Subject: Unmanned survey aircraft for a mountain rescue service

Hello,

We equip one mountain rescue service that also maps its own valleys. They need a fixed-wing pusher aircraft of 3 m span, flown unmanned, so that the camera looks down through air free of propeller wash and exhaust. We would take two a year.

It must carry 3.5 kg of payload and stay up for three hours at about 20 m/s. With everything aboard it has to stay under 25 kg, the limit of our operating class. Design for 4 g in flight and 3 g landings. The strips are short, damp and dusty, with grass up to 50 mm high, so we want a stall speed of no more than 17 m/s. For the sake of the villages, the propeller should not turn faster than 8,500 rpm.

The aircraft travels in a van with 2.8 × 1.3 m of clear floor, taken apart as far as that needs. Two people should have it ready within 20 minutes.

These items are fixed:
- the camera: 80 × 44 × 62 mm, with a 36 mm lens barrel below it that narrows to 23 mm at its end, and four M3 threads on 64 × 30 mm
- its battery: 14.8 V, 166 × 46 × 60 mm, 0.93 kg, counted as payload
- the flight batteries our crews already charge: 7.4 V, 138 × 24 × 46 mm

One dead flight battery must not cost us control. The crew must be able to stop the propulsion by hand on the ground and by radio in the air, even if its speed control has jammed.

We understand that your workshop machines, turns, prints, casts small parts, forms plastics, works wood and sheet metal, and paints, and that you buy in moulding, plating, springs and electronics. You told us that you have no composite lay-up.

Kind regards,
Head of Integration

The designer's answer:

## What three hours and 25 kg decide

My budget is 16.3 kg dry and 18.0 kg with 1.7 kg of fuel. Adding up the pieces gives nearer 18.0 kg dry with 1.9 kg of payload and trim. With fuel and the full 3.5 kg that becomes 18.0 + 1.7 + 1.6 = 21.3 kg, or 209 N, and I size for that.

The wing has 2 × (0.11 × 0.449 + 1.39 × 0.359) = 1.10 m². With a lift coefficient of 1.35 it stalls at √(2 × 209 / (1.225 × 1.10 × 1.35)) = 15.2 m/s.

At a lift-to-drag ratio of 10 and a propeller efficiency of 0.6, cruise takes 20.9 N × 20 m/s / 0.6 = 0.7 kW at the shaft.

| Choice | Taken | Rejected, and why |
|---|---|---|
| Energy | petrol, 2.4 L tank | batteries: 0.7 kW / 0.85 × 3 h = 2.5 kWh, about 12 kg at 200 Wh/kg |
| Tail support | two booms on the wing | one boom over the 457 mm propeller: it needs a pylon more than 100 mm above the wing |
| Tail | two fins bridged by a stabiliser | inverted V: each surface does both pitch and yaw, so one dead servo harms both |
| Wing joint | 560 mm from the middle | at the pod: 242 N·m instead of 104, and the booms come off too |
| Pod | formed shell on plywood frames | printed shell: many joints in 1.5 m |

## Tail and balance

The booms stand 1,000 mm apart, which leaves 259 mm between boom and propeller tip. They sit just inside the wing joints, so the centre wing, booms and tail travel as one piece. About 0.18 m² of stabiliser acts 1.11 m behind the wing, a tail volume of about 0.5.

At 30 m/s a 60 N tail load puts 30 N × 733 mm / 435 mm³ = 51 MPa into each 25 × 1 mm boom. The tail then moves about 10 mm. Flutter is still to be worked out, and may call for thicker boom walls.

The engine sits behind the wing, so the flight and payload batteries go in the nose. The tank is centred at 30% of the mean chord, so burning fuel hardly shifts the balance. For heavy payloads two steel trim plates come out and the payload battery moves aft.

## Carrying 4 g through the wing

Lift is 4 × 209 = 836 N. The outer panel takes 28% of it, 441 mm beyond the joint: 104 N·m. A 30 × 1.5 mm joiner tube sees 104,000 / 912 = 114 MPa. The 33 × 1.3 mm tube through the centre wing sees 242,000 / 987 = 245 MPa at the pod. Aluminium 7075-T6 yields at about 500 MPa.

Beyond the joiner, spruce caps of 12 × 5 mm carry 50 N·m at 35 mm spacing, or 24 MPa; spruce crushes at about 35.

The pod hangs from four M6 bolts. Its weight lies well forward, so the front pair takes about 450 N a bolt (estimated). These bolts screw into aluminium hangers that pass through two frames, because plywood alone would take that pull on a small face.

## Wheels on grass

The propeller is behind the main wheels, so a nose wheel is needed. With the legs unloaded, the tips clear the ground by 92 mm. Standing, the bow gives 11 mm, which leaves 92 − 11 × 1,327 / 837 = 75 mm, and the tail can drop 8.7° before they touch.

The main legs are one 6 mm bow of 7075-T6. At 3 g each wheel takes 313 N, 294 mm outside the bolts: 92,000 / 317 = 290 MPa through the bolt holes. At their edges a factor of about 1.9 makes that 550 MPa, past yield, so the bow must become thicker or wider there. The nose leg has an 18 mm stroke, from 30 to 250 N.

## Moving the surfaces

Hinge moments are at 30 m/s (551 Pa) with a coefficient of 0.3. All servo arms and horns are 20 mm, so links run 1:1.

| Axis | Needs | Has |
|---|---|---|
| Aileron | 551 × 0.0358 × 0.068 × 0.3 = 0.4 N·m | 1.0 rated, 2.0 peak |
| Rudder, elevator half | 0.3 N·m | same servo |
| Nose steering | 16 N × 0.8 × 0.04 m = 0.5 N·m | servo saver gives way at 1.5 |
| Throttle | lever friction, to be measured | same servo |
| Propeller | 2 kW at 8,500 rpm = 2.2 N·m | flat twin, direct drive |

Each servo and wheel turns on its own ball bearings. The surfaces hang on three or four pinned hinge points.

## Pieces for two aircraft a year

Nothing here repays a steel mould, so most shapes come straight from drawings.

| Pieces | Material | Process, and what it asks |
|---|---|---|
| Pod halves, hatch | ABS, 1.45 mm | vacuum formed; split at the middle, 2° draft |
| Frames, trays, ribs, spars | plywood, 3 to 9 mm | laser; tabs and half laps locate them |
| Wing and tail skins | birch plywood, 0.8 mm | steamed and rolled; no radius under 11 mm |
| Tips, tail corners, fin roots, collar, cradles | PA12 | powder printed; hollow parts need powder outlets |
| Longerons, caps, stringers | spruce | sawn, so all run straight |
| Control surfaces | cedar | sawn bevelled strips |
| Boom blocks | beech | bored and slit to clamp the boom |
| Wing tubes, hangers, bow, nose leg | 7075-T6 | sawn, laser cut, bent or turned |
| Booms, fork, hubs, engine plate | 6061-T6 | sawn, laser cut, milled or turned |
| Nose leg guides | acetal | turned |

Petrol attacks ABS, so the shell has two-pack paint inside and out. The plywood round the tank and the firewall get clear varnish, which isn't drawn.

Engine, propeller, tank, servos, radios, bearings, tyres and hatch catches are bought.

## Power, leads and stopping

Two flight batteries each feed a 10 A regulator, and diodes join them on the servo board. Either can carry the servos, though not all eight stalled at 2.5 A.

The ignition has its own battery and radio cut-off behind the tank bay, and a hand switch. Both stops break its supply, so a jammed throttle doesn't matter. Beside its battery the switch would be 345 mm ahead of the propeller hub, too near a turning propeller. It sits on the right flank instead, 94 mm ahead of the wing and 775 mm ahead of the hub. The receivers have to be tested for ignition noise from its longer lead.

The tank lies between two bulkheads in a drained bay. Leads pass these in grommets, and the wing's leads part at locking plugs.

## Building and reaching it

The frames, fixed trays and longerons are glued from the nose aft. Nose gear, tank and ignition go in as the frame grows, and then the shell closes round it. Main gear, engine, centre wing, booms, tail and outer panels follow.

In the field each outer panel needs one plug and one M4 screw. The flight and payload batteries slide out through the hatch on two sleds. The ignition is reached only with the wing off.

## Check against the brief

| Target | Verdict |
|---|---|
| 3 m span | met: 2 × 1,500 mm |
| 3.5 kg payload | to be tested: the tray with 137 N for 4 g, and the balance |
| 3 h at 20 m/s | about 4 h estimated, from 1.7 kg / (0.7 kW × 0.6 kg/kWh); to be tested |
| Under 25 kg | 21.3 kg estimated; to be weighed. My own dry budget is missed by 1.7 kg, and by 3.3 kg with the full payload |
| 4 g | wing tubes and caps hold by calculation, also at the joiner screws' holes; wing and glued frames to be proof-loaded |
| 3 g landing | missed at the bow's bolt holes, 550 MPa against about 500, until the bow is strengthened; glued joints and nose leg to be tested |
| Stall 17 m/s | 15.2 calculated; to be tested |
| 50 mm grass | 75 mm standing, but missed once the tail drops by 2.9°, and in a 3 g landing: 92 − 33 × 1,327 / 837 = 40 mm. Main and nose legs must be longer, and the trestle higher to match; take-off and landing in grass to be tested |
| Short strips | not shown: take-off and landing runs to be worked out, and the strips' length to be asked |
| Damp and dust | missed as drawn: the carburettor needs an air filter, and the other bare wood varnish |
| 8,500 rpm | the engine's rated speed, but no limiter is in the model yet; the ignition needs one; to be held in flight tests |
| Van floor 2.8 × 1.3 m | met: 2.5 × 1.12 m with the outer panels off, which stand on edge in the 180 mm beside it |
| 20 minutes | to be tested; estimated at 3 to unload + 2 × 3 for the outer panels + 5 for the trestle and sleds + 4 for fuel and checks = 18 minutes. The two joiner screws have a nylon patch like the wing bolts, because thread lock would have to be renewed at each rigging and takes about a day to reach full strength. They are replaced after every five riggings because the patch wears |
| Camera and batteries | met: the barrel has 1 mm all round in tray and port, the packs 0.5 mm at each end |
| Clean air for the camera | met: 1.1 m ahead of the propeller, 1.0 m ahead of the exhaust |
| One dead flight battery | met in normal flight: (2 × 0.4 + 4 × 0.3) / 2.0 × 2.5 = 2.5 A of 10 A; not with more than four servos stalled, which would take larger regulators, switches and fuses; how long the other battery lasts alone is to be tested |
| Two ways to stop | met, by hand from ahead of the wing; the receivers are to be tested for ignition noise |

Weak spots and their cures:
- With both battery sleds out, the aircraft tips back onto its propeller or tail, so they are changed one at a time. One slip could still bring the tail down on someone, so a trestle of 9 mm plywood goes with each aircraft, 1,060 mm wide and 325 mm high, with a foot at each end. The crew put it under both booms, behind the propeller, before the hatch is opened. With the legs unloaded, the booms are 351 mm above the ground there. Under the weight the bow gives about 104 × 294³ / (3 × 71,000 × 1,100) = 11 mm at each wheel, which lowers the booms by 11 × 1,535 / 837 = 20 mm, to 331 mm. So they can sink about 6 mm onto the trestle, and 26 mm at the very most. Its feet lift off, and it travels on edge in the 287 mm behind the tail. How it stands on soft grass is to be tested.
- The joiner screws' holes lie on the tension side of the centre tube. By the joiners' inner ends, 305 mm from the middle, 173 N·m would put 3 × 173,000 / 987 = 526 MPa at their edges at 4 g, which is past yield. The screws and their nuts therefore sit 19 mm inside the wing joints, where even the joiner sees at most 3 × 114 = 342 MPa at a hole.

The trestle is ground gear and isn't in the model that follows. I won't release the aircraft without it.

design.py (build123d, millimetres) builds the pieces and their assembly, and ends with product, the parts list, where each made piece names the folder of its shop programs. Its other words: bodies: what moves as one, the first standing still; joins: how the copies of a body hold; joints: a tree, each at 0 in the pose drawn; stops: copies that meet at the end of a range; loops: pins that close a linkage; followers: pushed along until they touch; rolls: how it runs on the floor; springs: their two ends; cables: drawn only; order: each copy with the way it comes from, and how far; show: about six seconds of the product at work; along: threaded on before the wire is fixed; pushed: stays until it is moved on; bends: pressed aside as the other moves; carries: the load of its use; yearly: how many are made in a year; spec: the ratings, loads, sizes and flows of such a product; drives: what moves each axis; tools: tool points with their payload; balances: it walks, flies, swims or balances. Part 1 of 5:

FILE: design.py
"""Twin-boom pusher UAV of 3 m span, with a flat-twin petrol engine and a bridged tail.

Airframe coordinates: x aft from the nose tip, y to the right wing, z up, booms level.
The whole aircraft is then stood on its three wheels by STAND.
"""

import functools
import math
from bisect import bisect
from collections import namedtuple

from build123d import *


SIDES = (-1, 1)  # left, right
LOW = (Align.CENTER, Align.CENTER, Align.MIN)
HIGH = (Align.CENTER, Align.CENTER, Align.MAX)
PLY, PLY_THICK, PLY_FIREWALL = 3, 6, 9
SLOT_PLAY = 0.2  # of a tab or half lap
GLUE = 0.15  # between a rib or spar and its skin
CLEAR = {3: 3.4, 4: 4.5, 5: 5.5, 6: 6.6}  # clearance holes
PILOT, PILOT_SMALL = 2.2, 1.6  # for tapping screws 2.9 and 2.2
T_NUT_BARREL = {5: 6.5, 6: 7.5}

# Pod. Rows: x, half width, belly, back
POD_ROWS = [(0, 4, 257, 265, 2, 2), (3, 16, 245, 278, 2, 2), (12, 31, 233, 296, 2.1, 2.2), (50, 60, 218, 327, 2.3, 2.6),
            (110, 83, 206, 359, 2.5, 3), (200, 102, 197, 394, 2.7, 3.5), (300, 113, 193, 420, 2.9, 4), (400, 118, 191, 441, 3, 4.3),
            (520, 120, 190, 455, 3, 4.5), (700, 120, 190, 467, 3, 4.5), (900, 120, 191, 473, 3, 4.5), (1070, 120, 193, 476, 3.2, 4.5),
            (1200, 120, 196, 473, 3.4, 4.5), (1270, 119, 198, 468, 3.7, 4.5), (1340, 114, 209, 460, 4, 4.5), (1430, 100, 237, 447, 4.5, 4.5),
            (1534, 80, 272, 431, 5, 4.5), (1640, 59, 308, 415, 5, 4.5)]
POD_WALL = 1.45
POD_DRAFT = 2  # from the seam of the halves
POD_END = 1534
COLLAR_X = 1476  # the halves end here to fit the router, and a collar closes the pod
COLLAR_LIP = 12
POD_GLUE, POD_SEAM, ROUTED_CORNER = 0.15, 0.18, 5.5
BAND = (16, 1)  # bonded over the seam from inside
Band = namedtuple("Band", "angle ends arcs straight", defaults=[0])  # rolled in arcs, and straight for its last length
BANDS = {"Back seam band": Band(90, (45, 466), 6), "Nose seam band": Band(-90, (45, 366), 4), "Fore seam band": Band(-90, (390, 584), 1),
         "Mid seam band": Band(-90, (616, 1196), 3), "Aft seam band": Band(-90, (1284, 1460), 3, 64)}
HATCH_X, HATCH_Z, HATCH_GAP = (470, 1020), 358, 0.7
CATCH_X = (547, 890)
CATCH_Z, KEEPER_Z, CATCH_SCREWS, CATCH_HOLE = 334, 372, 20, 2.5
LEVER_PIN, BAIL_PIN, HOOK_SEAT = (14, 5.2), (3, 4), (3.5, 4.2)  # up and out; the bail's pull passes inside the lever's pin
BAIL_LONG, BAIL_HALF, BAIL_WIRE, BAIL_BOW = 39, 6, 1.5, 1.5
SWITCH_X, SWITCH_Z, CHARGE_X = (800, 830, 960, 772), 325, 1360  # two flight packs, ignition and payload, on the right flank
PITOT_X, PITOT_Z = 560, 300  # on the right flank
FILLER_X, FITTING_HOLE, FITTING_DEEP = 1130, 6.2, 12  # on the right flank
VENT_X, VENT_Z, VENT_DROP, VENT_LOOP_Z = 1130, 198, (1038, -66), 362  # the hose loops above the tank
DRAIN_X, DRAIN = (1040, 1178), 6  # air and drain the tank bay

# Inside of the pod
NOSE_FRAME_X, GEAR_FRAME_X, MID_FRAME_X, TANK_FRAME_X, REAR_FRAME_X = 160, 360, 755, 1190, 1300
FIREWALL_X = POD_END - PLY_FIREWALL
FLOOR_Z = 240
RAIL, RAIL_Y, RAIL_PILOT = (12, 8), 90, 2
SILL, SILL_Y, SILL_Z = (8, 12), 111.5, 357
TAB = 20
TRAY_WIDTH, TRAY_SCREW_X = 196, 110
PAYLOAD_TRAY_X, EQUIPMENT_TRAY_X, WING_PLATE_X, THROTTLE_SHELF_X = (478, 750), (760, 1008), (1135, 1430), (1306, 1378)
BEARER_Y, BEARER_Z, BEARER = 58, (292, 416), PLY_THICK
HANGER, HANGER_Z, HANGER_TIP, HANGER_BOSS, HANGER_THREAD = 12, 392, 7, 18, 16  # the front wing bolts screw into two bars that pass through two frames
CAMERA_X, CAMERA_PORT = 600, 25
SATELLITE_X, SATELLITE_Z = 394, 408
PACK_FORE, PACK_STRAP_X, PACK_Y, FLIGHT_PACK, PAYLOAD_PACK = 178, (210, 284), 57, (138, 24, 46), (166, 46, 60)
SLED, SLED_TAIL, SLED_TONGUE, SLED_SCREW_X, SLED_END, SLED_GROOVE = 56, 30, 12, 489, 520, (22, 1.5)  # the packs are strapped on at the bench, and slide in from the hatch
PACK_STOP, PACK_PLAY = (46, 30), 0.5
AFT_SEAT, AFT_STRAP_X = (910, -58), (860, 955)  # the payload's pack moves here when the payload is heavy
TRIM, TRIM_PLATES = (FLIGHT_PACK[0], 2 * FLIGHT_PACK[1], 3), 2  # under the flight packs; they come out one by one as the payload grows
DECK_X, DECK_Z = (1368, 1486), 306  # the ignition lies here, behind the tank bay, except for its switch
IGNITION_AT, IGNITION, IGNITION_PACK_AT, IGNITION_PACK, PAD = (1458, 0), (44, 64, 20), (1402, -18), (44, 72, 22), 6
FUSE, FUSE_X, FUSE_Y, IGNITION_FUSE_AT = (30, 14, 18), (645, 685), 88, (1395, 27)
TANK, TANK_X, TANK_STRAP_X = (200, 120, 106), 1180, (1130, 1240)
TANK_WAY, DOOR, DOOR_Z, GASKET = (64, 356), 83, (231, 367), 1  # the tank's way through the bulkhead, and the door that shuts it
DOOR_SCREWS, TANK_STOP, TANK_STOP_Z = [(y, z) for y in (-74, 74) for z in (252, 302, 352)], 100, 262
STRAP, GROMMET, SPARK_HOLE = (20, 1.2), (5, 10), 26
LEAD_WAYS, HOSE_WAY, LEAD_CHANNEL = [(y, 377) for y in (-40, 40)], (72, 256), (30, 398)  # through the tank bay's bulkheads; the wing's leads lie in the channel
ROOT_PLUG, ROOT_PLUG_AT = (24, 14, 16), [(y, 406) for y in (-18, 18)]
FILTER, FILTER_X, FILTER_Y = (12, 22), 1103, 72

# Wing, from its leading edge and flat underside. Corners: per cent of its size aft of the apex, up, and the radius rolled there
WING_X, WING_Z, HALF_SPAN = 1054, 422, 1500
ROOT_Y, JOINT_Y, TIP_Y = 110, 560, 1455
ROOT_CHORD, TIP_CHORD, TIP_SETBACK, TIP_RISE = 449, 269, 30, 12
WING_CORNERS = [(12.6, 0, 40), (0, 1.55, 0), (9.1, 7.85, 6.5), (15, 10, 35), (29, 11.4, 132), (47.2, 10.85, 145), (64.5, 8.25, 204)]
WING_BLUNT, WING_APEX = 7.5, 19  # cut off the sharp trailing edge, and rolled off the sharp nose
WING_SKIN = 0.8
PLY_BEND = 11  # the least radius to which a skin is rolled, and so that of every leading edge
AILERON_Y, AILERON_CHORD = (920, TIP_Y - PLY), 68
INNER_RIB_Y, INNER_BAY_RIB_Y = (ROOT_Y, 295, 478, 522, JOINT_Y - PLY / 2), (202, 387)
OUTER_RIB_Y, OUTER_BAY_RIB_Y = (JOINT_Y + PLY / 2, 700, 835, 918.5, 1108, 1202, 1330, TIP_Y - PLY / 2), 1013
STRINGER, STRINGER_BOSS = (6, 4), 9
EDGE_STRIP, EDGE_RIB = 15, 24  # closes the skin at the trailing edge, where the ribs end short
FRONT_SPAR_U, MAIN_SPAR_U, REAR_SPAR_U = 60, 118, 315
CAP = (12, 5)
TUBE_AT, CARRY_TUBE, JOINER, JOINER_IN = (143, 24.5), (33, 1.3), (30, 1.5), 275
DOWEL_AT, TUBE, DOWEL_LEAD_IN = (284, 14), (10, 1), 0.7
LOCK_Y, JOINER_NUT, JOINER_LEAD_IN = JOINT_Y - 19, (JOINER[0] - 2 * JOINER[1] - 0.3, 16, 20), 1  # beside the wing joint, where the tubes are least stressed at the screw's hole
WING_BOLT_U, WING_BOLT_Y, BOLT_PLATE, BOLT_TAB = (102, 340), 80, 36, 28
BOLT_BEAM, BOLT_BEAM_Z = (24, 14), 22  # the front bolts pull on it, high in the root ribs
LEAD_U = 214  # the leads' way through the ribs
WING_PLUG_AT, WING_PLUG = (LEAD_U - 7, 23), (22, 9, 14)  # plugged by hand before the outer panel slides home

BOOM_Y, BOOM, BOOM_X = 500, (25, 1), (1420, 2168)
BLOCK, BLOCK_U, BLOCK_RAMP, BLOCK_TOE = 38, (189, 486), 85, 6
BOOM_Z = WING_Z - BLOCK / 2
TENON_U, TENON_HIGH = (199, 307), 12
BOOM_BORE, BORE_LEAD_IN, LEAD_BORE, LEAD_BORE_U = 25.2, 1, 18, 276  # the boom stops on the floor of its bore
SLIT, SLIT_DEEP, SLIT_SAW, SLIT_U = 1.5, 8, 40, 340  # lets the bolts draw the block onto the boom
RISER_U, RISER = 286, 16
BLOCK_BOLT_X = (1440, 1518)
SLEEVE, SLEEVE_X, SLEEVE_BOLT_X, SLEEVE_FLAT = (30, 2.4), (2062, 2168), (2090, 2126), 0.7
SLEEVE_LEAD_X, SLEEVE_LEAD, BOOM_HOLE, SPOT_FACE = 2149, 16, 4.2, 9
CRUSH_HOLE, CRUSH_TUBE = 6.1, (6, BOOM_HOLE, 24.2)  # bonded across the boom at each bolt, which it keeps off the leads
FIN_INSERT = (5.6, 8)  # the hole that a heat-set insert M4 asks

# Tail
TAIL_CHORD, TAIL_BLUNT, TAIL_HALF = 290, 8, 13.5
TAIL_CORNERS = [(0, 3.8, 3.8), *((u, 100 * TAIL_HALF / (TAIL_CHORD + TAIL_BLUNT), r) for u, r in ((16, 250), (55, 135)))]
TAIL_CORNERS = [*((u, -w, r) for u, w, r in TAIL_CORNERS[::-1]), *TAIL_CORNERS]
TAIL_SKIN = 0.8
TAIL_HINGE_U = 210
FIN_ROOT, FIN_LEAN, FIN_SWEEP, FIN_LENGTH = (2069, 482, 380), 21, 18, 421
RUDDER_S, RUDDER_HORN_S = (41, 358), 190  # along the fin
CORNER_RADIUS, STABILISER_HALF = 22, 310
TAIL_SPAR_U, TAIL_WALL, TAIL_LIP, TAIL_SOCKET = 56, 1.0, 8, (15, 24)
FIN_BAY_RIBS, STABILISER_BAY_RIBS = (-125, 85), (0, -66, 66)  # from the horn, and from the middle
COVER_U, COVER, COVER_OPENING, COVER_SCREWS = 158, (112, 17, 1.5), (88, 14), 100  # under each fin's root; it carries the tail's plugs

# Control surfaces and their servos
END_GAP, AILERON_GAP, NOSE_GAP, NOSE_FLAT, BEVEL = 1.5, 2.5, 0.5, 2, 30
SPAR_GAP = 1.5  # from the hinge line to the hinge spar
HINGE_D, HINGE_HOLE, HINGE_LONG = 4.5, 4.6, 22
AILERON_HINGES, RUDDER_HINGES, ELEVATOR_HINGES = (-225, -100, 95, 225), (-115, 70, 135), (-125, -65, 125)  # from the horn
ARM, LINK, STEERING_LINK, THROTTLE_LINK = 20, 89, 60, 225
ARM_TOP, HORN, HORN_ROOT = 16.5, 3, 28  # the arm's face over the servo's lugs
SPLINE_TOP = ARM_TOP - 1.5
SERVO_CASE, SERVO_LUGS = (-30, 10), [(x, y) for x in (-34, 14) for y in (-5, 5)]  # standard servo, 40 x 20, holes on 48 x 10
CRADLE_X, CRADLE_Y, CRADLE_PLATE = (-46, 26), (-47, 36), 1.5
BAY_X, BAY_Y = (-39.5, 19.5), (-30, 19)
CRADLE_SCREWS = [(x, y) for x in (-34, 14) for y in (-38.5, 27.5)]
BALL_HIGH, BALL_CENTRE, EYE_LONG, ROD_FROM = 6.5, 4, 20, 11
LEAD_PLUG, BAY_PLUG_AT, BOOM_LEAD_Z = (8, 3.5, 32), (6, 3, -11.85), 5.5  # in-line servo plugs; that of a bay is taped to its servo

# Landing gear
MAIN_AXLE, NOSE_AXLE = (1255, 60), (418, -2)
Wheel = namedtuple("Wheel", "tyre rim width axle bearing bearing_width inner_ring sunk")
MAIN_WHEEL = Wheel(110, 84, 22, 6, 19, 6, 10.2, 0)  # bearing 626
NOSE_WHEEL = Wheel(68, 48, 20, 5, 13, 4, 7.6, 2)  # bearing 695
HUB_SUNK, HUB_FLANGE, TYRE_SEAT, TYRE_GRIP, SPACER_MID, BEARING_PRESS, BEARING_FLOAT = 2, 2, 3, 0.5, 8, 0.01, 0.1
BOW_X, BOW_Z, BOW, BOW_FLAT, BOW_ARCH, BOW_ANGLE, BOW_KNEE, BOW_FOOT_Y = 1241, 210, 6, 115, 250, 35, 36, 328
BOW_WIDTH, BOW_FOOT_WIDTH, BOW_BELOW_AXLE, AXLE_SPACER, AXLE_HOLE = 66, 56, 18, 5, 6.2
BOW_BOLTS = [(x, y) for x in (-19, 19) for y in (-50, 50)]
BOW_ROOM = 5  # between the bow and the pod's flanks, into which it springs on landing
LEG_X, LEG_D, LEG_Z, LEG_COLLAR = 378, 16, (71, 206), (19, 3)
SHAFT_D, SHAFT_TOP, LEG_BORE, LEG_REAMED_TOP, SPRING_BORE, LEG_BORE_TOP = 12, 289, 12, 160, 11.8, 198
PISTON_D, PISTON_Z, GUIDE_Z, STROKE, PIN_D = 10, (34, 138), 92, 18, 3
BUSH_LONG, BUSH_PRESS, BUSH_PLAY, PISTON_CAP_Z, PISTON_SPIGOT = 12, 0.08, 0.1, (126, PISTON_Z[1]), 7  # bush and cap are greased, and guide it over 70
CAP_PLAY = 0.16  # of the cap as turned; it swells when it is pressed on its spigot
BUMP_STOP = (6.5, 45)  # bonded on the piston, it stands in the spring and takes the last 3 of the stroke
CROWN_X, CROWN_WIDTH, CROWN_HIGH, CROWN_BOLT_X, FORK_PLATE = (-17, 9), 24, 16, (-11, 0), 3
BEARING_BLOCK_Z, BEARING_BLOCK, BEARING_BOLT_Y = (206, 250), (27, 40, 16), 14
STEERING_Z, STEERING_BOLT_Z, STEERING_HOLE = 273, 279, 3.1

# Engine
THRUST_Z = 350
MOUNT_AT, MOUNT = [(y, z) for y in (-40, 40) for z in (-52, 52)], (20, 20)
PLATE, STANDOFF = 5, (12, 35)
ENGINE_BOLTS = [(y, z) for y in (-33, 33) for z in (-33, 33)]
PLATE_X = POD_END + MOUNT[1]
ENGINE_X = PLATE_X + PLATE + STANDOFF[1]
CARBURETTOR_BOLTS, MUFFLER_BOLTS = (-19, 19), (-16, 16)
CYLINDER_X, FINS, PORT_Y = (32, 44), 74, 63  # left and right, from the mounting face
HUB_X, PROP_THICK, PROP_D, PROP_PITCH, PROP_BORE, PROP_BOLTS = 141, 20, 457, 254, 10, 29
WASHER, SPINNER = (44, 4), (44, 42)
THROTTLE_X, THROTTLE_TOP = -17, 28.5
CARBURETTOR_BORE, BUTTERFLY_PLAY = 14, 0.1  # the butterfly shuts the bore down to the idle air
THROTTLE_SHELF_Z = THRUST_Z + THROTTLE_TOP - ARM_TOP
THROTTLE_WAY, SPARK_WAYS, FUEL_WAY, PICKUP_WAY = (18, 382), [(y, 345) for y in (-35, 35)], (0, 326), (-18, 383)  # through the firewall

# Servo power board
BOARD, BOARD_HOLES = (90, 66, 1.6), [(x, y) for x in (-40, 40) for y in (-28, 28)]
BOARD_AT, BOARD_POST, BOARD_CORNER = (955, 0), 12, 3
BOARD_INLETS, BOARD_SIGNALS, BOARD_SERVOS = [(-36, y) for y in (-14, 14)], (39, 0), [(22, 7 * k - 24.5) for k in range(8)]


# ---------------------------------------------------------------- Geometry

def sin(degrees):
    return math.sin(math.radians(degrees))


def cos(degrees):
    return math.cos(math.radians(degrees))


def tan(degrees):
    return math.tan(math.radians(degrees))


def middle(pair):
    return (pair[0] + pair[1]) / 2


def extent(pair):
    return pair[1] - pair[0]


def about(centre, size):
    return centre - size / 2, centre + size / 2


def panel(across, up, radius=0):
    """A rectangle from and to the given coordinates."""
    across, up = sorted(across), sorted(up)
    with BuildSketch(mode=Mode.PRIVATE) as sketch, Locations((middle(across), middle(up))):
        RectangleRounded(extent(across), extent(up), radius) if radius else Rectangle(extent(across), extent(up))
    return sketch.sketch.face()


def station(y):
    """The plane of a rib: x aft, y up."""
    return Plane.XZ.offset(-y)


def pod_row(x):
    """Half width, belly, back and fullness at x, on curves that never overshoot the rows."""
    roots = [math.sqrt(row[0] + 0.2) for row in POD_ROWS]
    rates = [[(v - u) / (q - p) for u, v in zip(a[1:], b[1:])] for a, b, p, q in zip(POD_ROWS, POD_ROWS[1:], roots, roots[1:])]
    slopes = [rates[0], *([2 * p * q / (p + q) if p * q > 0 else 0 for p, q in zip(a, b)] for a, b in zip(rates, rates[1:])), rates[-1]]
    k = min(max(bisect(roots, math.sqrt(x + 0.2)) - 1, 0), len(rates) - 1)
    h = roots[k + 1] - roots[k]
    t = (math.sqrt(x + 0.2) - roots[k]) / h
    return [(1 + 2 * t) * (1 - t) ** 2 * a + t * (1 - t) ** 2 * h * p + t * t * (3 - 2 * t) * b + t * t * (t - 1) * h * q
            for a, b, p, q in zip(POD_ROWS[k][1:], POD_ROWS[k + 1][1:], slopes[k], slopes[k + 1])]


@functools.cache
def pod_point(x, angle):
    """On the right half's outside; the angle runs from -90 at the belly to 90 on the back."""
    half, belly, back, upper, lower = pod_row(x)
    n = upper if angle > 0 else lower
    r = (abs(cos(angle)) ** n + abs(sin(angle)) ** n) ** (-1 / n)
    y = half * r * cos(angle)
    return Vector(x, y, (belly + back) / 2 + ((back - belly) / 2 - y * tan(POD_DRAFT)) * r * sin(angle))


def pod_normal(x, angle):
    around = pod_point(x, min(angle + 0.01, 90)) - pod_point(x, max(angle - 0.01, -90))
    return around.cross(pod_point(x + 0.01, angle) - pod_point(x - 0.01, angle)).normalized()


def pod_points(x, inset=0.0, square=True):
    """The right half's outline, inset under the outside. If not square, it moves aft where the nose is blunt."""
    angles = [7.5 * k for k in range(-12, 13)]
    normals = [pod_normal(x, a) for a in angles]
    aft = 0 if square else -inset * sum(n.X for n in normals) / len(normals)
    return [pod_point(x, a) + Vector(aft, 0, 0) - Vector(0, n.Y, n.Z) * ((inset + aft * n.X) / (1 - n.X ** 2)) for a, n in zip(angles, normals)]


def pod_curve(points, past=0.0):
    ends = [Vector(p.X, -past, p.Z) for p in (points[0], points[-1])]
    return Edge.make_spline([ends[0], *points[1:-1], ends[1]], parameters=list(range(len(points))))


@functools.cache
def pod_half_body(inset=0.0):
    """The right half as a solid; with an inset, the room in it, which reaches past the seam."""
    stations = [(0.2 ** 0.5 + k) ** 2 - 0.2 for k in range(20)] + list(range(410, POD_END + 30 * bool(inset), 30))
    curves = [pod_curve(pod_points(x, inset, square=False), past=bool(inset)) for x in stations]
    return Solid.make_loft([Wire([c, Edge.make_line(c @ 1, c @ 0)]) for c in curves])


def pod_ring(x, inset=0.0):
    right = pod_curve(pod_points(x, inset))
    return Wire([right, right.mirror(Plane.XZ)])


def pod_body(x0, x1, inset=0.0):
    """A length of the whole pod."""
    steps = max(3, round((x1 - x0) / 45))
    return Solid.make_loft([pod_ring(x0 + (x1 - x0) * k / steps, inset) for k in range(steps + 1)])


def frame_outline(x0, x1):
    """The largest square-edged plate that stands in the pod between x0 and x1."""
    fore, aft = (pod_points(x, POD_WALL + POD_GLUE) for x in (x0, x1))
    points = []
    for k, (a, b) in enumerate(zip(fore, aft)):
        out = pod_normal(x0, 7.5 * (k - 12))
        p = b if (b.Y - a.Y) * out.Y + (b.Z - a.Z) * out.Z < 0 else a
        points.append(Vector(p.Y if 0 < k < len(fore) - 1 else 0, p.Z))
    right = Edge.make_spline(points, parameters=list(range(len(points))))
    outline = Face(Wire([right, right.mirror(Plane.YZ)]))
    return outline if outline.normal_at().Z > 0 else -outline


def flank(x, z, side=1):
    """The plane that touches the pod's flank at x and z: its z points out and its y up."""
    low, high = -90, 90
    for _ in range(24):
        angle = (low + high) / 2
        low, high = (angle, high) if pod_point(x, angle).Z < z else (low, angle)
    p, n = pod_point(x, angle), pod_normal(x, angle)
    n = Vector(n.X, side * n.Y, n.Z)
    return Plane((x, side * p.Y, z), x_dir=Vector(0, 0, 1).cross(n), z_dir=n)


def room_half_width(x, z):
    """How far a level plate may reach from the middle."""
    wall = flank(x, z)
    return round(wall.origin.Y - (POD_WALL + POD_GLUE) / wall.z_dir.Y, 1)


# A foil is a polygon whose corners are rolled. One skin has one set of radii, so that it unrolls flat.
Foil = namedtuple("Foil", "corners size rolled_for end nose apex")


def foil_path(foil, inset=0.0, end=None):
    """From the lower trailing edge round the nose: an end point, the arcs (start, middle, end), an end point."""
    apex, end = Vector(*foil.nose) - Vector(foil.apex, 0), foil.nose[0] + (end or foil.end)
    points = [apex + Vector(u, w) * (foil.size / 100) for u, w, _ in [(100, 0, 0), *foil.corners, (100, 0, 0)]]
    arcs = []
    for a, corner, b, (_, _, share) in zip(points, points[1:], points[2:], foil.corners):
        back, on, radius = (a - corner).normalized(), (b - corner).normalized(), max(share * foil.rolled_for / 100, PLY_BEND)
        half = math.acos(back.dot(on)) / 2
        centre = corner + (back + on).normalized() * (radius / math.sin(half))
        touches = (corner + back * (radius / math.tan(half)), corner, corner + on * (radius / math.tan(half)))
        arcs.append([centre + (p - centre).normalized() * (radius - inset) for p in touches])
    ways = (points[0] - points[1], points[-1] - points[-2])
    tails = [p + way * ((end - p.X) / way.X) for p, way in zip((arcs[0][0], arcs[-1][2]), ways)]
    return tails[0], arcs, tails[1]


def foil_edges(foil, inset=0.0, end=None):
    last, arcs, tail = foil_path(foil, inset, end)
    edges = []
    for arc in arcs:
        edges += [Edge.make_line(last, arc[0]), Edge.make_three_point_arc(*arc)]
        last = arc[2]
    return [*edges, Edge.make_line(last, tail)]


def closed_face(edges):
    face = Face(Wire(edges))
    return face if face.normal_at().Z > 0 else -face


def foil_face(foil, inset=0.0, end=None):
    low, _, high = foil_path(foil, inset, end)
    return closed_face([*foil_edges(foil, inset, end), Edge.make_line(high, low)])


def skin_face(foil, thickness, end=None):
    (a, _, b), (c, _, d) = foil_path(foil, 0, end), foil_path(foil, thickness, end)
    return closed_face([*foil_edges(foil, 0, end), Edge.make_line(b, d), *foil_edges(foil, thickness, end), Edge.make_line(c, a)])


def foil_heights(foil, u, inset=0.0):
    """Lowest and highest point at u behind the nose."""
    last, arcs, tail = foil_path(foil, inset)
    points = [last]
    for a, m, b in arcs:
        points += [a * ((1 - t) * (1 - 2 * t)) + m * (4 * t * (1 - t)) + b * (t * (2 * t - 1)) for t in (k / 12 for k in range(13))]
    points.append(tail)
    x = foil.nose[0] + u
    found = [p.Y + (q.Y - p.Y) * (x - p.X) / (q.X - p.X) for p, q in zip(points, points[1:]) if min(p.X, q.X) <= x < max(p.X, q.X)]
    return min(found), max(found)


SETBACK = TIP_SETBACK / (HALF_SPAN - ROOT_Y)
TAPER = (ROOT_CHORD - TIP_CHORD - TIP_SETBACK) / (HALF_SPAN - ROOT_Y)
DIHEDRAL = TIP_RISE / (HALF_SPAN - JOINT_Y)


def leading_edge(y):
    return SETBACK * max(abs(y) - ROOT_Y, 0)


def trailing_edge(y):
    return ROOT_CHORD - TAPER * max(abs(y) - ROOT_Y, 0)


def wing_chord(y):
    return trailing_edge(y) - leading_edge(y)


def wing_foil(y, panel_end=None):
    """The section at y, of the skin that ends at panel_end."""
    panel_end = panel_end or next(edge for edge in (ROOT_Y, JOINT_Y, HALF_SPAN) if abs(y) <= edge)
    size, rolled_for = (WING_APEX + wing_chord(at) + WING_BLUNT for at in (y, panel_end))
    return Foil(WING_CORNERS, size, rolled_for, wing_chord(y), (leading_edge(y), DIHEDRAL * max(abs(y) - JOINT_Y, 0)), WING_APEX)


def wing_room(y, u, width=0.0):
    """Floor and roof inside the skin, for something of that width at u behind the root's leading edge."""
    heights = [foil_heights(wing_foil(y), u + d * width / 2 - leading_edge(y), WING_SKIN + GLUE) for d in SIDES]
    return max(low for low, _ in heights), min(high for _, high in heights)


def tail_foil(s=0.0):
    """The section of the stabiliser, and that of a fin at s from its root."""
    return Foil(TAIL_CORNERS, TAIL_CHORD + TAIL_BLUNT, TAIL_CHORD + TAIL_BLUNT, TAIL_CHORD, (s * tan(FIN_SWEEP), 0), 0)


def bow_path():
    """The upper face of the gear bow's right half: ends of the flat, the arch, the slope and the knee, as (y, z)."""
    knee = BOW_KNEE + BOW
    flat = Vector(BOW_FLAT, 0)
    arch = flat + Vector(sin(BOW_ANGLE), cos(BOW_ANGLE) - 1) * BOW_ARCH
    slope = arch + Vector(1, -tan(BOW_ANGLE)) * (BOW_FOOT_Y - knee * (1 - sin(BOW_ANGLE)) - arch.X)
    return flat, arch, slope, slope + Vector(1 - sin(BOW_ANGLE), -cos(BOW_ANGLE)) * knee


# ---------------------------------------------------------------- Places of the main groups

WHEELBASE = Vector(MAIN_AXLE[0] - NOSE_AXLE[0], MAIN_AXLE[1] - NOSE_AXLE[1])
GROUND_ANGLE = math.degrees(math.atan2(WHEELBASE.Y, WHEELBASE.X) - math.asin((MAIN_WHEEL.tyre - NOSE_WHEEL.tyre) / 2 / WHEELBASE.length))
STAND = Pos(MAIN_AXLE[0], 0, MAIN_WHEEL.tyre / 2) * Rot(0, GROUND_ANGLE, 0) * Pos(-MAIN_AXLE[0], 0, -MAIN_AXLE[1])
WING = Pos(WING_X, 0, WING_Z)
ENGINE = Pos(ENGINE_X, 0, THRUST_Z)
LEG = Pos(LEG_X, 0, 0)
ALONG_X, FORWARD, ALONG_Y = Rot(0, 90, 0), Rot(0, -90, 0), Rot(-90, 0, 0)  # these turn a piece's z aft, forward, and to the right
UPSIDE_DOWN = Rot(180, 0, 0)
FIN = {side: Pos(FIN_ROOT[0], side * FIN_ROOT[1], FIN_ROOT[2]) * Rot(90 + side * FIN_LEAN, 0, 0) for side in SIDES}  # x aft, y up the fin
CORNER_S = FIN_LENGTH - CORNER_RADIUS * tan((90 - FIN_LEAN) / 2)  # where the fin starts to bend over
STABILISER = Pos(FIN_ROOT[0] + CORNER_S * tan(FIN_SWEEP), 0, FIN_ROOT[2] + FIN_LENGTH * cos(FIN_LEAN))
CORNER_Y = FIN_ROOT[1] - FIN_LENGTH * sin(FIN_LEAN) - (FIN_LENGTH - CORNER_S)  # where the bend ends
UP_THE_FIN = Vector(sin(FIN_SWEEP), cos(FIN_SWEEP), 0)

AILERON_SWEEP = math.degrees(math.atan(TAPER))
AILERON_HALF = foil_heights(wing_foil(JOINT_Y), wing_chord(JOINT_Y) - AILERON_CHORD)[1] / 2  # half its thickness at the hinge


def aileron_line(side, y=middle(AILERON_Y)):
    """On the aileron's hinge line, in the wing: x aft, y to the right along the line, z up."""
    at = (trailing_edge(y) - AILERON_CHORD, side * y, wing_foil(y).nose[1] + AILERON_HALF)
    return Pos(at) * Rot(side * math.degrees(math.atan(DIHEDRAL)), 0, 0) * Rot(0, 0, side * AILERON_SWEEP)


def fin_line(u, s):
    """On a swept line of the fin: y along the line."""
    return Pos(u + s * tan(FIN_SWEEP), s, 0) * Rot(0, 0, -FIN_SWEEP)


def elevator_line(side):
    return Pos(TAIL_HINGE_U, side * STABILISER_HALF / 2, 0)


# A control surface: its group's place, its hinge line at the horn, the face (z) and the way (y) of its servo, the skin's height, its hinges
Control = namedtuple("Control", "name group line face way skin hinges throw")
CONTROLS = [
    *(Control(f"{name} aileron", WING, aileron_line(side), -1, side, AILERON_HALF, [side * y for y in AILERON_HINGES], 20) for side, name in zip(SIDES, ("left", "right"))),
    *(Control(f"{name} rudder", FIN[side], fin_line(TAIL_HINGE_U, RUDDER_HORN_S), side, 1, TAIL_HALF, RUDDER_HINGES, 25) for side, name in zip(SIDES, ("left", "right"))),
    *(Control(f"{name} elevator", STABILISER, elevator_line(side), 1, -side, TAIL_HALF, [side * y for y in ELEVATOR_HINGES], 25) for side, name in zip(SIDES, ("left", "right"))),
]
AILERONS, RUDDERS, ELEVATORS = CONTROLS[:2], CONTROLS[2:4], CONTROLS[4:]


def hand(control):
    return control.face * control.way


def horn_place(control):
    """Within the group: z points out of the servo's face."""
    return control.line * (Pos() if control.face > 0 else UPSIDE_DOWN)


def servo_reach(control):
    return math.sqrt(LINK ** 2 - control.skin ** 2)


def cradle_place(control):
    """Within the group, on the skin and on the servo's axis."""
    return horn_place(control) * Pos(-servo_reach(control), -hand(control) * (ARM_TOP - HORN / 2), control.skin)


def servo_bay(control):
    """The opening and the screw holes in the skin under a cradle."""
    with BuildSketch(Plane(cradle_place(control)), mode=Mode.PRIVATE) as bay:
        add(panel(BAY_X, [hand(control) * y for y in BAY_Y], 1))
        with Locations(*[(x, hand(control) * y) for x, y in CRADLE_SCREWS]):
            Circle(CLEAR[3] / 2)
    return bay.sketch


# ---------------------------------------------------------------- Pod shell

def catch_places():
    return [flank(x, CATCH_Z, side).location for side in SIDES for x in CATCH_X]


def bail_reach(catch, keeper):
    """From the bail's pin to the seat of the hook, seen from the catch."""
    return (catch.inverse() * keeper * Pos(0, *HOOK_SEAT)).position - Vector(0, *BAIL_PIN)


@functools.cache
def keeper_places():
    """Each keeper stands a bail's length above its catch."""
    places = []
    for catch, (side, x) in zip(catch_places(), [(side, x) for side in SIDES for x in CATCH_X]):
        short = BAIL_LONG - bail_reach(catch, flank(x, KEEPER_Z, side).location).length
        places.append(flank(x, KEEPER_Z + short, side).location)
    return places


def catch_screws():
    return [place * Pos(d * CATCH_SCREWS / 2, 0) for place in catch_places() for d in SIDES]


def keeper_screws():
    return [place * Pos(d * CATCH_SCREWS / 2, 0) for place in keeper_places() for d in SIDES]


def flank_holes(side):
    """Place and diameter of each hole through a half's flank."""
    holes = [(place, CATCH_HOLE) for place in catch_screws() if place.position.Y * side > 0]
    if side < 0:
        return [*holes, (VENT, GROMMET[1])]
    return holes + [(flank(x, SWITCH_Z).location, FITTING_HOLE) for x in (*SWITCH_X, CHARGE_X, FILLER_X)] + [(flank(PITOT_X, PITOT_Z).location, FITTING_HOLE)]


VENT = flank(VENT_X, VENT_Z, -1).location
BELLY_HOLES = [(LEG_X, LEG_D + 3), (CAMERA_X, CAMERA_PORT), *((x, DRAIN) for x in DRAIN_X)]  # x and diameter, on the seam


def pod_openings():
    """Seen from the side: the hatch, the wing's saddle and the gear bow's recess."""
    top, bottom = 500, 165
    with BuildSketch(mode=Mode.PRIVATE) as openings:
        with BuildLine():
            FilletPolyline((WING_X - 1, top), (WING_X - 1, WING_Z + 5), (WING_X + 25, WING_Z), (POD_END, WING_Z), radius=ROUTED_CORNER)
            Polyline((POD_END, WING_Z), (POD_END, top), (WING_X - 1, top))
        make_face()
        add(panel(about(BOW_X, BOW_WIDTH + 2 * ROUTED_CORNER), (bottom, BOW_Z + BOW_ROOM), ROUTED_CORNER))
        add(panel(HATCH_X, (HATCH_Z, top)))
    return openings.sketch


def make_pod_half(side):
    with BuildPart() as half:
        add(pod_half_body())
        add(pod_half_body(POD_WALL), mode=Mode.SUBTRACT)
        split(bisect_by=Plane.YZ.offset(COLLAR_X), keep=Keep.BOTTOM)
        extrude(station(POD_SEAM / 2) * panel((-10, POD_END), (150, 500)), amount=10, mode=Mode.SUBTRACT)  # room for the seam's glue
        extrude(station(150) * pod_openings(), amount=160, dir=(0, -1, 0), mode=Mode.SUBTRACT)
        if side < 0:
            mirror(about=Plane.XZ, mode=Mode.REPLACE)
        for place, d in flank_holes(side):
            with Locations(place):
                Cylinder(d / 2, 10, mode=Mode.SUBTRACT)
        for x, d in BELLY_HOLES:
            with Locations(pod_point(x, -90)):
                Cylinder(d / 2, 30, mode=Mode.SUBTRACT)
    return half.part


def band_point(band, x):
    """Seen from the side, on the outer face of a seam band, whose edges lie just under the wall: the point and the way aft."""
    _, belly, back, *_ = pod_row(x)
    angle = math.copysign(math.degrees(math.atan2(back - belly, BAND[0])), band.angle)
    fore, here, aft = (Vector(p.X, p.Z) for p in (pod_point(x + d, angle) for d in (-0.5, 0, 0.5)))
    along = (aft - fore).normalized()
    return here + along.rotate(Axis.Z, -band.angle) * (POD_WALL + POD_GLUE), along


def band_path(band):
    """The ends of a seam band and the corners between them, and the radius that is rolled at each corner."""
    touches = [band_point(band, band.ends[0] + (extent(band.ends) - band.straight) * k / band.arcs) for k in range(band.arcs + 1)]
    corners, radii = [], []
    for (a, p), (b, q) in zip(touches, touches[1:]):
        corners.append(a + p * ((b - a).cross(q).Z / p.cross(q).Z))
        radii.append(round((min((corners[-1] - a).length, (corners[-1] - b).length) - 2) / tan(p.get_angle(q) / 2)))
    return [touches[0][0], *corners, touches[-1][0] + touches[-1][1] * band.straight], radii


def make_seam_band(band):
    points, radii = band_path(band)
    with BuildPart() as strip:
        with BuildSketch(station(0)):
            with BuildLine():
                faces = []
                for inset in (0, BAND[1]):
                    ways = [(b - a).normalized() for a, b in zip(points, points[1:])]
                    inward = [way.rotate(Axis.Z, -band.angle) * inset for way in ways]
                    last = first = points[0] + inward[0]
                    for k, radius in enumerate(radii):
                        reach = radius * tan(ways[k].get_angle(ways[k + 1]) / 2)
                        start, end = points[k + 1] - ways[k] * reach + inward[k], points[k + 1] + ways[k + 1] * reach + inward[k + 1]
                        Line(last, start)
                        TangentArc(start, end, tangent=ways[k])
                        last = end
                    Line(last, points[-1] + inward[-1])
                    faces.append((first, points[-1] + inward[-1]))
                for outer, inner in zip(*faces):
                    Line(outer, inner)
            make_face()
        extrude(amount=BAND[0] / 2, both=True)
        with Locations(*[pod_point(x, -90) for x in DRAIN_X]):
            Cylinder(DRAIN / 2, 30, mode=Mode.SUBTRACT)
    return strip.part


def make_hatch():
    fore, aft = HATCH_X[0] + HATCH_GAP, HATCH_X[1] - HATCH_GAP
    with BuildPart() as hatch:
        add(pod_body(fore, aft))
        add(pod_body(fore - 5, aft + 5, POD_WALL), mode=Mode.SUBTRACT)
        split(bisect_by=Plane.XY.offset(HATCH_Z + HATCH_GAP))
        with Locations(*keeper_screws()):
            Cylinder(CATCH_HOLE / 2, 10, mode=Mode.SUBTRACT)
    return hatch.part


def make_tail_collar():
    lip, wall = POD_WALL + POD_GLUE, POD_WALL + POD_GLUE + 1.2
    with BuildPart() as spigot:
        add(pod_body(COLLAR_X - COLLAR_LIP, COLLAR_X + 0.1, lip))
    with BuildPart() as collar:
        add(pod_body(COLLAR_X + 0.1, POD_END))
        add(spigot.part)
        add(pod_body(COLLAR_X - COLLAR_LIP - 2, COLLAR_X + 5, wall), mode=Mode.SUBTRACT)
        add(pod_body(COLLAR_X + 3, POD_END + 2, POD_WALL), mode=Mode.SUBTRACT)
        extrude(station(0) * panel((COLLAR_X - 20, WING_X + ROOT_CHORD + 1), (WING_Z, 500)), amount=150, both=True, mode=Mode.SUBTRACT)  # saddle
    return collar.part


def fairing_edge(angle):
    """Seen from above: where the pod's back, at that angle, has sunk to 1 mm over the wing."""
    fore, aft = WING_X + 2, WING_X + 115
    for _ in range(12):
        x = (fore + aft) / 2
        fore, aft = (x, aft) if pod_point(x, angle).Z - WING_Z - foil_heights(wing_foil(0), x - WING_X)[1] > 1 else (fore, x)
    return x, pod_point(x, angle).Y


def make_wing_fairing():
    """Carries the pod's back over the wing's leading edge."""
    edge = [fairing_edge(angle) for angle in (48, 54, 60, 70, 80, 90)]
    fore, aft = WING_X - 0.5, WING_X + 115
    with BuildPart() as fairing:
        add(pod_body(fore, aft))
        add(pod_body(fore + 2.5, aft + 3, 2), mode=Mode.SUBTRACT)  # leaves a front wall
        split(bisect_by=Plane.XY.offset(WING_Z + 20))
        extrude(WING * station(0).location * foil_face(wing_foil(0), -0.1), amount=150, both=True, mode=Mode.SUBTRACT)
        with BuildSketch(Plane.XY.offset(WING_Z)):
            with BuildLine():
                Spline(*edge, *[(x, -y) for x, y in edge[-2::-1]])
                Polyline(edge[0], (edge[0][0], ROOT_Y), (fore - 1, ROOT_Y), (fore - 1, -ROOT_Y), (edge[0][0], -ROOT_Y), (edge[0][0], -edge[0][1]))
            make_face()
        extrude(amount=100, dir=(0, 0, 1), mode=Mode.INTERSECT)
    return fairing.part


# ---------------------------------------------------------------- Skins of wing and tail

def wing_sections(y0, y1, panel_end):
    return [station(y) * skin_face(wing_foil(y, panel_end), WING_SKIN) for y in (y0, y1)]


def wing_bolts():
    return [(u, side * WING_BOLT_Y) for u in WING_BOLT_U for side in SIDES]


def make_centre_skin():
    with BuildPart() as skin:
        extrude(station(ROOT_Y) * skin_face(wing_foil(0), WING_SKIN), amount=2 * ROOT_Y, dir=(0, -1, 0))
        with Locations(*wing_bolts()):
            Cylinder(CLEAR[6] / 2, 4, mode=Mode.SUBTRACT)
            with Locations((0, 0, 10)):
                Cylinder(6.5, 50, align=LOW, mode=Mode.SUBTRACT)  # for the bolt's head and washer
        extrude(panel(about(LEAD_U, 34), about(0, 2 * LEAD_CHANNEL[0] + 4), 14), amount=2, both=True, mode=Mode.SUBTRACT)
    return skin.part


def make_inner_skin(side):
    with BuildPart() as skin:
        loft(wing_sections(ROOT_Y, JOINT_Y, JOINT_Y), ruled=True)
        extrude(panel((TENON_U[0] - 0.5, TENON_U[1] + 0.5), (BOOM_Y - BLOCK / 2 - 0.2, BOOM_Y + BLOCK / 2 + 0.2)), amount=2, both=True, mode=Mode.SUBTRACT)
        with Locations((TUBE_AT[0], LOCK_Y)):
            Cylinder(4, 4, mode=Mode.SUBTRACT)
        if side < 0:
            mirror(about=Plane.XZ, mode=Mode.REPLACE)
    return skin.part


def make_outer_skin(side):
    with BuildPart() as skin:
        loft(wing_sections(JOINT_Y, TIP_Y, HALF_SPAN), ruled=True)
        with BuildSketch():  # the aileron's cut-out
            edge = [(trailing_edge(y) - AILERON_CHORD - SPAR_GAP + 0.3, y) for y in AILERON_Y]
            Polygon(*edge, (ROOT_CHORD, AILERON_Y[1]), (ROOT_CHORD, AILERON_Y[0]), align=None)
        extrude(amount=60, both=True, mode=Mode.SUBTRACT)
        extrude(servo_bay(AILERONS[1]), amount=3, both=True, mode=Mode.SUBTRACT)
        if side < 0:
            mirror(about=Plane.XZ, mode=Mode.REPLACE)
    return skin.part


def tip_section(angle, wall=0.0):
    """The wing tip rounds off toward its chord line as the angle goes to 90."""
    y, inset = TIP_Y + (HALF_SPAN - TIP_Y - wall) * sin(angle), wall / cos(angle)
    foil, nose = wing_foil(y), 14 * (1 - cos(angle))
    end = foil.end - 16 * inset
    line = foil_edges(foil, inset, end)
    points = [line[0] @ (k / 6) for k in range(6)] + [arc @ t for arc in line[1::2] for t in (0.1, 0.3, 0.5, 0.7, 0.9)] + [line[-1] @ (k / 3) for k in (1, 2, 3)]
    flattened = []
    for p in points:
        share = (p.X - foil.nose[0]) / foil.end
        mean = foil.nose[1] + WING_SKIN + 0.03 * foil.end * (1 - share)
        keep = cos(angle) + (1 - cos(angle)) * share ** 12
        flattened.append(Vector(p.X + nose * (1 - share), y, mean + (p.Y - mean) * keep))
    run = [0.0]
    for p, q in zip(points, points[1:]):
        run.append(run[-1] + (q - p).length)
    curve = Edge.make_spline(flattened, parameters=[round(r / run[-1], 6) for r in run])
    return Face(Wire([curve, Edge.make_line(flattened[-1], flattened[0])]))


def make_wing_tip(side):
    with BuildPart() as tip:
        loft([tip_section(a) for a in (0, 15, 30, 45, 60, 72, 82)])
        loft([tip_section(a, 1.2) for a in (2, 15, 30, 45, 58)], mode=Mode.SUBTRACT)
        with BuildSketch(station(TIP_Y)), Locations((135, wing_foil(TIP_Y).nose[1] + 15)):
            SlotOverall(150, 14)  # lets the powder out
        extrude(amount=3, both=True, mode=Mode.SUBTRACT)
        if side < 0:
            mirror(about=Plane.XZ, mode=Mode.REPLACE)
    return tip.part


TAIL_SKIN_END = TAIL_HINGE_U - SPAR_GAP + 0.3


def make_fin_skin(side):
    with BuildPart() as skin:
        extrude(station(RUDDER_S[0]) * skin_face(tail_foil(RUDDER_S[0]), TAIL_SKIN, TAIL_SKIN_END), amount=extent(RUDDER_S) / cos(FIN_SWEEP), dir=UP_THE_FIN)
        extrude(servo_bay(RUDDERS[side > 0]), amount=3, both=True, mode=Mode.SUBTRACT)
    return skin.part


def make_stabiliser_skin():
    with BuildPart() as skin:
        extrude(station(0) * skin_face(tail_foil(), TAIL_SKIN, TAIL_SKIN_END), amount=STABILISER_HALF, both=True)
        for elevator in ELEVATORS:
            extrude(servo_bay(elevator), amount=3, both=True, mode=Mode.SUBTRACT)
    return skin.part


def tail_plug(swept):
    """Spigot for a skin and socket for its spar, from the plane y = 0: up the fin (1), down it (-1) or along the stabiliser (0)."""
    way, stretch = (UP_THE_FIN * swept, 1 / cos(FIN_SWEEP)) if swept else (Vector(0, 1, 0), 1)
    lip, end = TAIL_SKIN + GLUE, TAIL_HINGE_U - 10
    with BuildPart(mode=Mode.PRIVATE) as plug:
        with BuildSketch(station(0)) as rim:
            add(foil_face(tail_foil(), lip, end))
            add(foil_face(tail_foil(), lip + 1.2, end - 1.2), mode=Mode.SUBTRACT)
            with Locations((TAIL_SPAR_U, 0)):
                Rectangle(18, 2 * TAIL_HALF - 3.5)
        extrude(rim.sketch, amount=TAIL_LIP * stretch, dir=way)
        mouth = Plane((TAIL_SPAR_U, 0, 0), z_dir=way).offset(TAIL_SOCKET[1])
        with Locations(mouth):
            Cylinder(TAIL_SOCKET[0] / 2, TAIL_SOCKET[1] - TAIL_LIP / 2, align=HIGH)
            Cylinder(TUBE[0] / 2 + 0.15, TAIL_SOCKET[1] - 1.8, align=HIGH, mode=Mode.SUBTRACT)
    return plug.part


def tail_lead_holes():
    """The ways for leads, and for powder, through the tail's ribs and walls."""
    with BuildSketch(mode=Mode.PRIVATE) as holes:
        with Locations((30, 0)):
            SlotOverall(24, 10)
        with Locations((129, 0)):
            SlotOverall(114, 15)
    return holes.sketch


def make_fin_root(side):
    """The foot of a fin, with a saddle for the boom's sleeve."""
    length, stretch = RUDDER_S[0], 1 / cos(FIN_SWEEP)
    boom = FIN[side].inverse() * Pos(0, side * BOOM_Y, BOOM_Z)
    bolts = [boom * Pos(x, -side * SLEEVE[0] / 2, 0) * Rot(side * 90, 0, 0) for x in (*SLEEVE_BOLT_X, SLEEVE_LEAD_X)]  # z points inboard
    with BuildPart() as root:
        extrude(station(0) * foil_face(tail_foil()), amount=length * stretch, dir=UP_THE_FIN)
        extrude(station(1.2) * foil_face(tail_foil(1.2), TAIL_WALL, TAIL_CHORD - 14), amount=(length - 3) * stretch, dir=UP_THE_FIN, mode=Mode.SUBTRACT)
        extrude(boom * panel((SLEEVE_BOLT_X[0] - 6, SLEEVE_BOLT_X[1] + 7), (-side * 12, -side * 31)), amount=8, both=True)  # saddle
        extrude(boom * panel((SLEEVE_BOLT_X[1], SLEEVE_X[1] + 5), (-side * 12, -side * 17.5)), amount=10, both=True)
        with Locations(Pos(length * tan(FIN_SWEEP), length, 0)):
            add(tail_plug(swept=1))
        for x in SLEEVE_BOLT_X:  # webs from the saddle to both walls
            with BuildPart(mode=Mode.PRIVATE) as web:
                extrude(station(0.6) * foil_face(tail_foil(0.6), TAIL_WALL / 2), amount=(length - 1.2) * stretch, dir=UP_THE_FIN)
                with Locations(boom * Pos(x, 0, 0)):
                    Box(2.4, 200, 200, mode=Mode.INTERSECT)
            add(web.part)
            with Locations(*[Pos(x - FIN_ROOT[0], s, 0) * ALONG_X for s in (9, length - 5)]):
                Cylinder(2.5, 5, mode=Mode.SUBTRACT)  # lets the powder out
        extrude(Pos(length * tan(FIN_SWEEP), 0, 0) * (station(length) * tail_lead_holes()), amount=2.5, both=True, mode=Mode.SUBTRACT)
        with Locations(boom * Pos(SLEEVE_X[1] + 3.5, 0, 0) * ALONG_X):
            Cylinder(SLEEVE[0] / 2, 200, align=HIGH, mode=Mode.SUBTRACT)
        with Locations(*[place * Pos(0, 0, -1) for place in bolts[:2]]):
            Cylinder(FIN_INSERT[0] / 2, 14, align=LOW, mode=Mode.SUBTRACT)  # for inserts M4
        with Locations(bolts[2] * Pos(0, 0, -5)):
            Cylinder(SLEEVE_LEAD / 2, 12, align=LOW, mode=Mode.SUBTRACT)
        with BuildSketch(station(0)), Locations((COVER_U, 0)):
            RectangleRounded(*COVER_OPENING, 4)
        extrude(amount=2, both=True, mode=Mode.SUBTRACT)
        with Locations(*[Pos(COVER_U + d * COVER_SCREWS / 2, 0, 0) * ALONG_Y for d in SIDES]):
            Cylinder(3.5, 8, align=LOW)
            Cylinder(0.9, 8, align=LOW, mode=Mode.SUBTRACT)
    return root.part


def make_fin_cover():
    with BuildPart() as cover:
        with BuildSketch():
            SlotOverall(*COVER[:2])
            with GridLocations(COVER_SCREWS, 0, 2, 1):
                Circle(CATCH_HOLE / 2, mode=Mode.SUBTRACT)
        extrude(amount=COVER[2])
    return cover.part


def corner_body(inset, wall=0.0):
    """Left corner, in the fin's coordinates: up the fin, over the bend and along the stabiliser."""
    start, end = RUDDER_S[1] + wall, TAIL_CHORD - 14 * bool(inset)
    hinge = Axis((0, CORNER_S, -CORNER_RADIUS), (-1, 0, 0))
    section = station(CORNER_S) * foil_face(tail_foil(CORNER_S), inset, end)
    with BuildPart(mode=Mode.PRIVATE) as body:
        extrude(section, amount=(CORNER_S - start) / cos(FIN_SWEEP), dir=-UP_THE_FIN)
        revolve(section, hinge, 90 - FIN_LEAN)
        extrude(section.rotate(hinge, 90 - FIN_LEAN), amount=CORNER_Y - STABILISER_HALF - wall, dir=(0, sin(FIN_LEAN), -cos(FIN_LEAN)))
    return body.part


def make_tail_corner(side):
    fin = Pos(RUDDER_S[1] * tan(FIN_SWEEP), RUDDER_S[1], 0)
    stabiliser = FIN[-1].inverse() * STABILISER * Pos(0, -STABILISER_HALF, 0)
    with BuildPart() as corner:
        add(corner_body(0))
        add(corner_body(TAIL_WALL, 1.8), mode=Mode.SUBTRACT)
        with Locations(fin):
            add(tail_plug(swept=-1))
        with Locations(stabiliser):
            add(tail_plug(swept=0))
        for place in (fin, stabiliser):
            extrude(place * (station(0) * tail_lead_holes()), amount=2.5, both=True, mode=Mode.SUBTRACT)
        if side > 0:
            mirror(about=Plane.XY, mode=Mode.REPLACE)
    return corner.part



def surface_section(chord, upper, lower):
    """Six corners about the hinge line; upper and lower are each face's height at the hinge line and at the trailing edge."""
    corners = []
    for sign, (fore, aft) in ((-1, lower), (1, upper)):
        slope = (aft - fore) / chord * sign
        u = (NOSE_GAP + (sign * fore - NOSE_FLAT / 2) * tan(BEVEL)) / (1 - slope * tan(BEVEL))
        corners.append([(NOSE_GAP, sign * NOSE_FLAT / 2), (u, fore + sign * slope * u), (chord, aft)])
    return corners[0] + corners[1][::-1]

def tail_section(sweep):
    fore, aft = (foil_heights(tail_foil(), u)[1] for u in (TAIL_HINGE_U, TAIL_CHORD - 0.01))
    return surface_section((TAIL_CHORD - TAIL_HINGE_U) * cos(sweep), (fore, aft), (-fore, -aft))


# A sawn strip: its section, its ends along the hinge line, their mitre, its hinges
Strip = namedtuple("Strip", "section ends mitre hinges")
AILERON_EDGE = foil_heights(wing_foil(0), ROOT_CHORD - 0.01)[1]
AILERON_STRIP = {side: Strip(surface_section(AILERON_CHORD * cos(AILERON_SWEEP), (AILERON_HALF, AILERON_EDGE - AILERON_HALF), (-AILERON_HALF, -AILERON_HALF)),
                             [d * (extent(AILERON_Y) / 2 - AILERON_GAP) / cos(AILERON_SWEEP) for d in SIDES], -side * AILERON_SWEEP, control.hinges)
                 for side, control in zip(SIDES, AILERONS)}
RUDDER_STRIP = Strip(tail_section(FIN_SWEEP), [(s - d * END_GAP - RUDDER_HORN_S) / cos(FIN_SWEEP) for s, d in zip(RUDDER_S, SIDES)], FIN_SWEEP, RUDDER_HINGES)
ELEVATOR_STRIP = Strip(tail_section(0), [d * (STABILISER_HALF / 2 - END_GAP) for d in SIDES], 0, ELEVATOR_HINGES)
HORN_SLOT = HORN + SLOT_PLAY


def underside_slope(strip):
    (u0, w0), (u1, w1) = strip.section[1:3]
    return math.degrees(math.atan2(w1 - w0, u1 - u0))


def make_surface(strip):
    with BuildPart() as surface:
        with BuildSketch(station(0)):
            Polygon(*strip.section, align=None)
        extrude(amount=300, both=True)
        for end, keep in zip(strip.ends, (Keep.TOP, Keep.BOTTOM)):
            split(bisect_by=Plane((0, end, 0), z_dir=(-sin(strip.mitre), cos(strip.mitre), 0)), keep=keep)
        with BuildSketch(Plane.XY.rotated((0, -underside_slope(strip), 0))):
            SlotCenterToCenter(2 * HORN_ROOT, HORN_SLOT)
        extrude(amount=20, both=True, mode=Mode.SUBTRACT)
        with Locations(*[Pos(0, y, 0) * ALONG_X for y in strip.hinges]):
            Cylinder(HINGE_HOLE / 2, HINGE_LONG + 2, align=LOW, mode=Mode.SUBTRACT)
    return surface.part


# ---------------------------------------------------------------- Booms

def make_boom_block():
    """About the boom's axis, x from the wing's leading edge."""
    half = BLOCK / 2
    with BuildPart() as block:
        with BuildSketch(station(0)):
            Polygon((BLOCK_U[0], half), (BLOCK_U[0], half - BLOCK_TOE), (BLOCK_U[0] + BLOCK_RAMP, -half), (BLOCK_U[1], -half), (BLOCK_U[1], half), align=None)
            add(panel(TENON_U, (half, half + TENON_HIGH)))
        extrude(amount=half, both=True)
        for u, d in ((BOOM_X[0] - WING_X, BOOM_BORE), (LEAD_BORE_U, LEAD_BORE)):
            with Locations(Pos(u, 0, 0) * ALONG_X):
                Cylinder(d / 2, BLOCK_U[1], align=LOW, mode=Mode.SUBTRACT)
        with Locations(Pos(BLOCK_U[1], 0, 0) * ALONG_X):
            Cone(BOOM_BORE / 2, BOOM_BORE / 2 + BORE_LEAD_IN, BORE_LEAD_IN, align=HIGH, mode=Mode.SUBTRACT)
        with BuildSketch(station(0)), Locations((BLOCK_U[1], SLIT_DEEP - half - SLIT_SAW / 2)):
            SlotCenterToCenter(2 * (BLOCK_U[1] - SLIT_U), SLIT_SAW)
        extrude(amount=SLIT / 2, both=True, mode=Mode.SUBTRACT)
        with Locations((RISER_U, 0, 0)):
            Cylinder(RISER / 2, BLOCK, align=LOW, mode=Mode.SUBTRACT)
        with Locations(*[Pos(x - WING_X, 0, 0) * ALONG_Y for x in BLOCK_BOLT_X]):
            Cylinder(BOOM_HOLE / 2, BLOCK, mode=Mode.SUBTRACT)
    return block.part


def make_boom():
    """Along x; the leads leave toward +y."""
    with BuildPart() as boom:
        with BuildSketch(Plane.YZ.offset(BOOM_X[0])):
            Circle(BOOM[0] / 2)
            Circle(BOOM[0] / 2 - BOOM[1], mode=Mode.SUBTRACT)
        extrude(amount=extent(BOOM_X))
        with Locations(*[Pos(x, 0, 0) * ALONG_Y for x in (*BLOCK_BOLT_X, *SLEEVE_BOLT_X)]):
            Cylinder(CRUSH_HOLE / 2, 2 * BOOM[0], mode=Mode.SUBTRACT)
        with Locations(Pos(SLEEVE_LEAD_X, 0, 0) * ALONG_Y):
            Cylinder(SLEEVE_LEAD / 2, BOOM[0], align=LOW, mode=Mode.SUBTRACT)
    return boom.part


def make_boom_sleeve():
    with BuildPart() as sleeve:
        with BuildSketch(Plane.YZ.offset(SLEEVE_X[0])):
            Circle(SLEEVE[0] / 2)
            Circle(SLEEVE[0] / 2 - SLEEVE[1], mode=Mode.SUBTRACT)
        extrude(amount=extent(SLEEVE_X))
        chamfer(sleeve.edges().filter_by(GeomType.CIRCLE).group_by(Axis.X)[0].sort_by(SortBy.RADIUS)[0], BORE_LEAD_IN)
        with Locations(*[Pos(x, SLEEVE_FLAT - SLEEVE[0] / 2, 0) * ALONG_Y for x in SLEEVE_BOLT_X]):
            Cylinder(CLEAR[4] / 2, 2 * SLEEVE[0], align=LOW, mode=Mode.SUBTRACT)
            Cylinder(SPOT_FACE / 2, 5, align=HIGH, mode=Mode.SUBTRACT)
        with Locations(Pos(SLEEVE_LEAD_X, 0, 0) * ALONG_Y):
            Cylinder(SLEEVE_LEAD / 2, SLEEVE[0], align=LOW, mode=Mode.SUBTRACT)
    return sleeve.part


def make_boom_plug():
    with BuildPart() as plug:
        Cylinder(SLEEVE[0] / 2, 3, align=LOW)
        chamfer(plug.edges().sort_by(Axis.Z)[-1], 1.5)
        Cylinder(BOOM[0] / 2 - BOOM[1] + 0.3, 7, align=HIGH)
    return plug.part


# ---------------------------------------------------------------- Landing gear

BOW_FOOT_X = MAIN_AXLE[0] - BOW_X
BOW_AXLE_Z, BOW_FOOT_RADIUS = MAIN_AXLE[1] - BOW_Z, 15


def bow_edges(y):
    """Fore and aft edge: seen from above, the legs narrow and lean aft."""
    share = min(max((y - BOW_FLAT) / (bow_path()[2].X - BOW - BOW_FLAT), 0), 1)
    return about(share * BOW_FOOT_X, BOW_WIDTH + share * (BOW_FOOT_WIDTH - BOW_WIDTH))
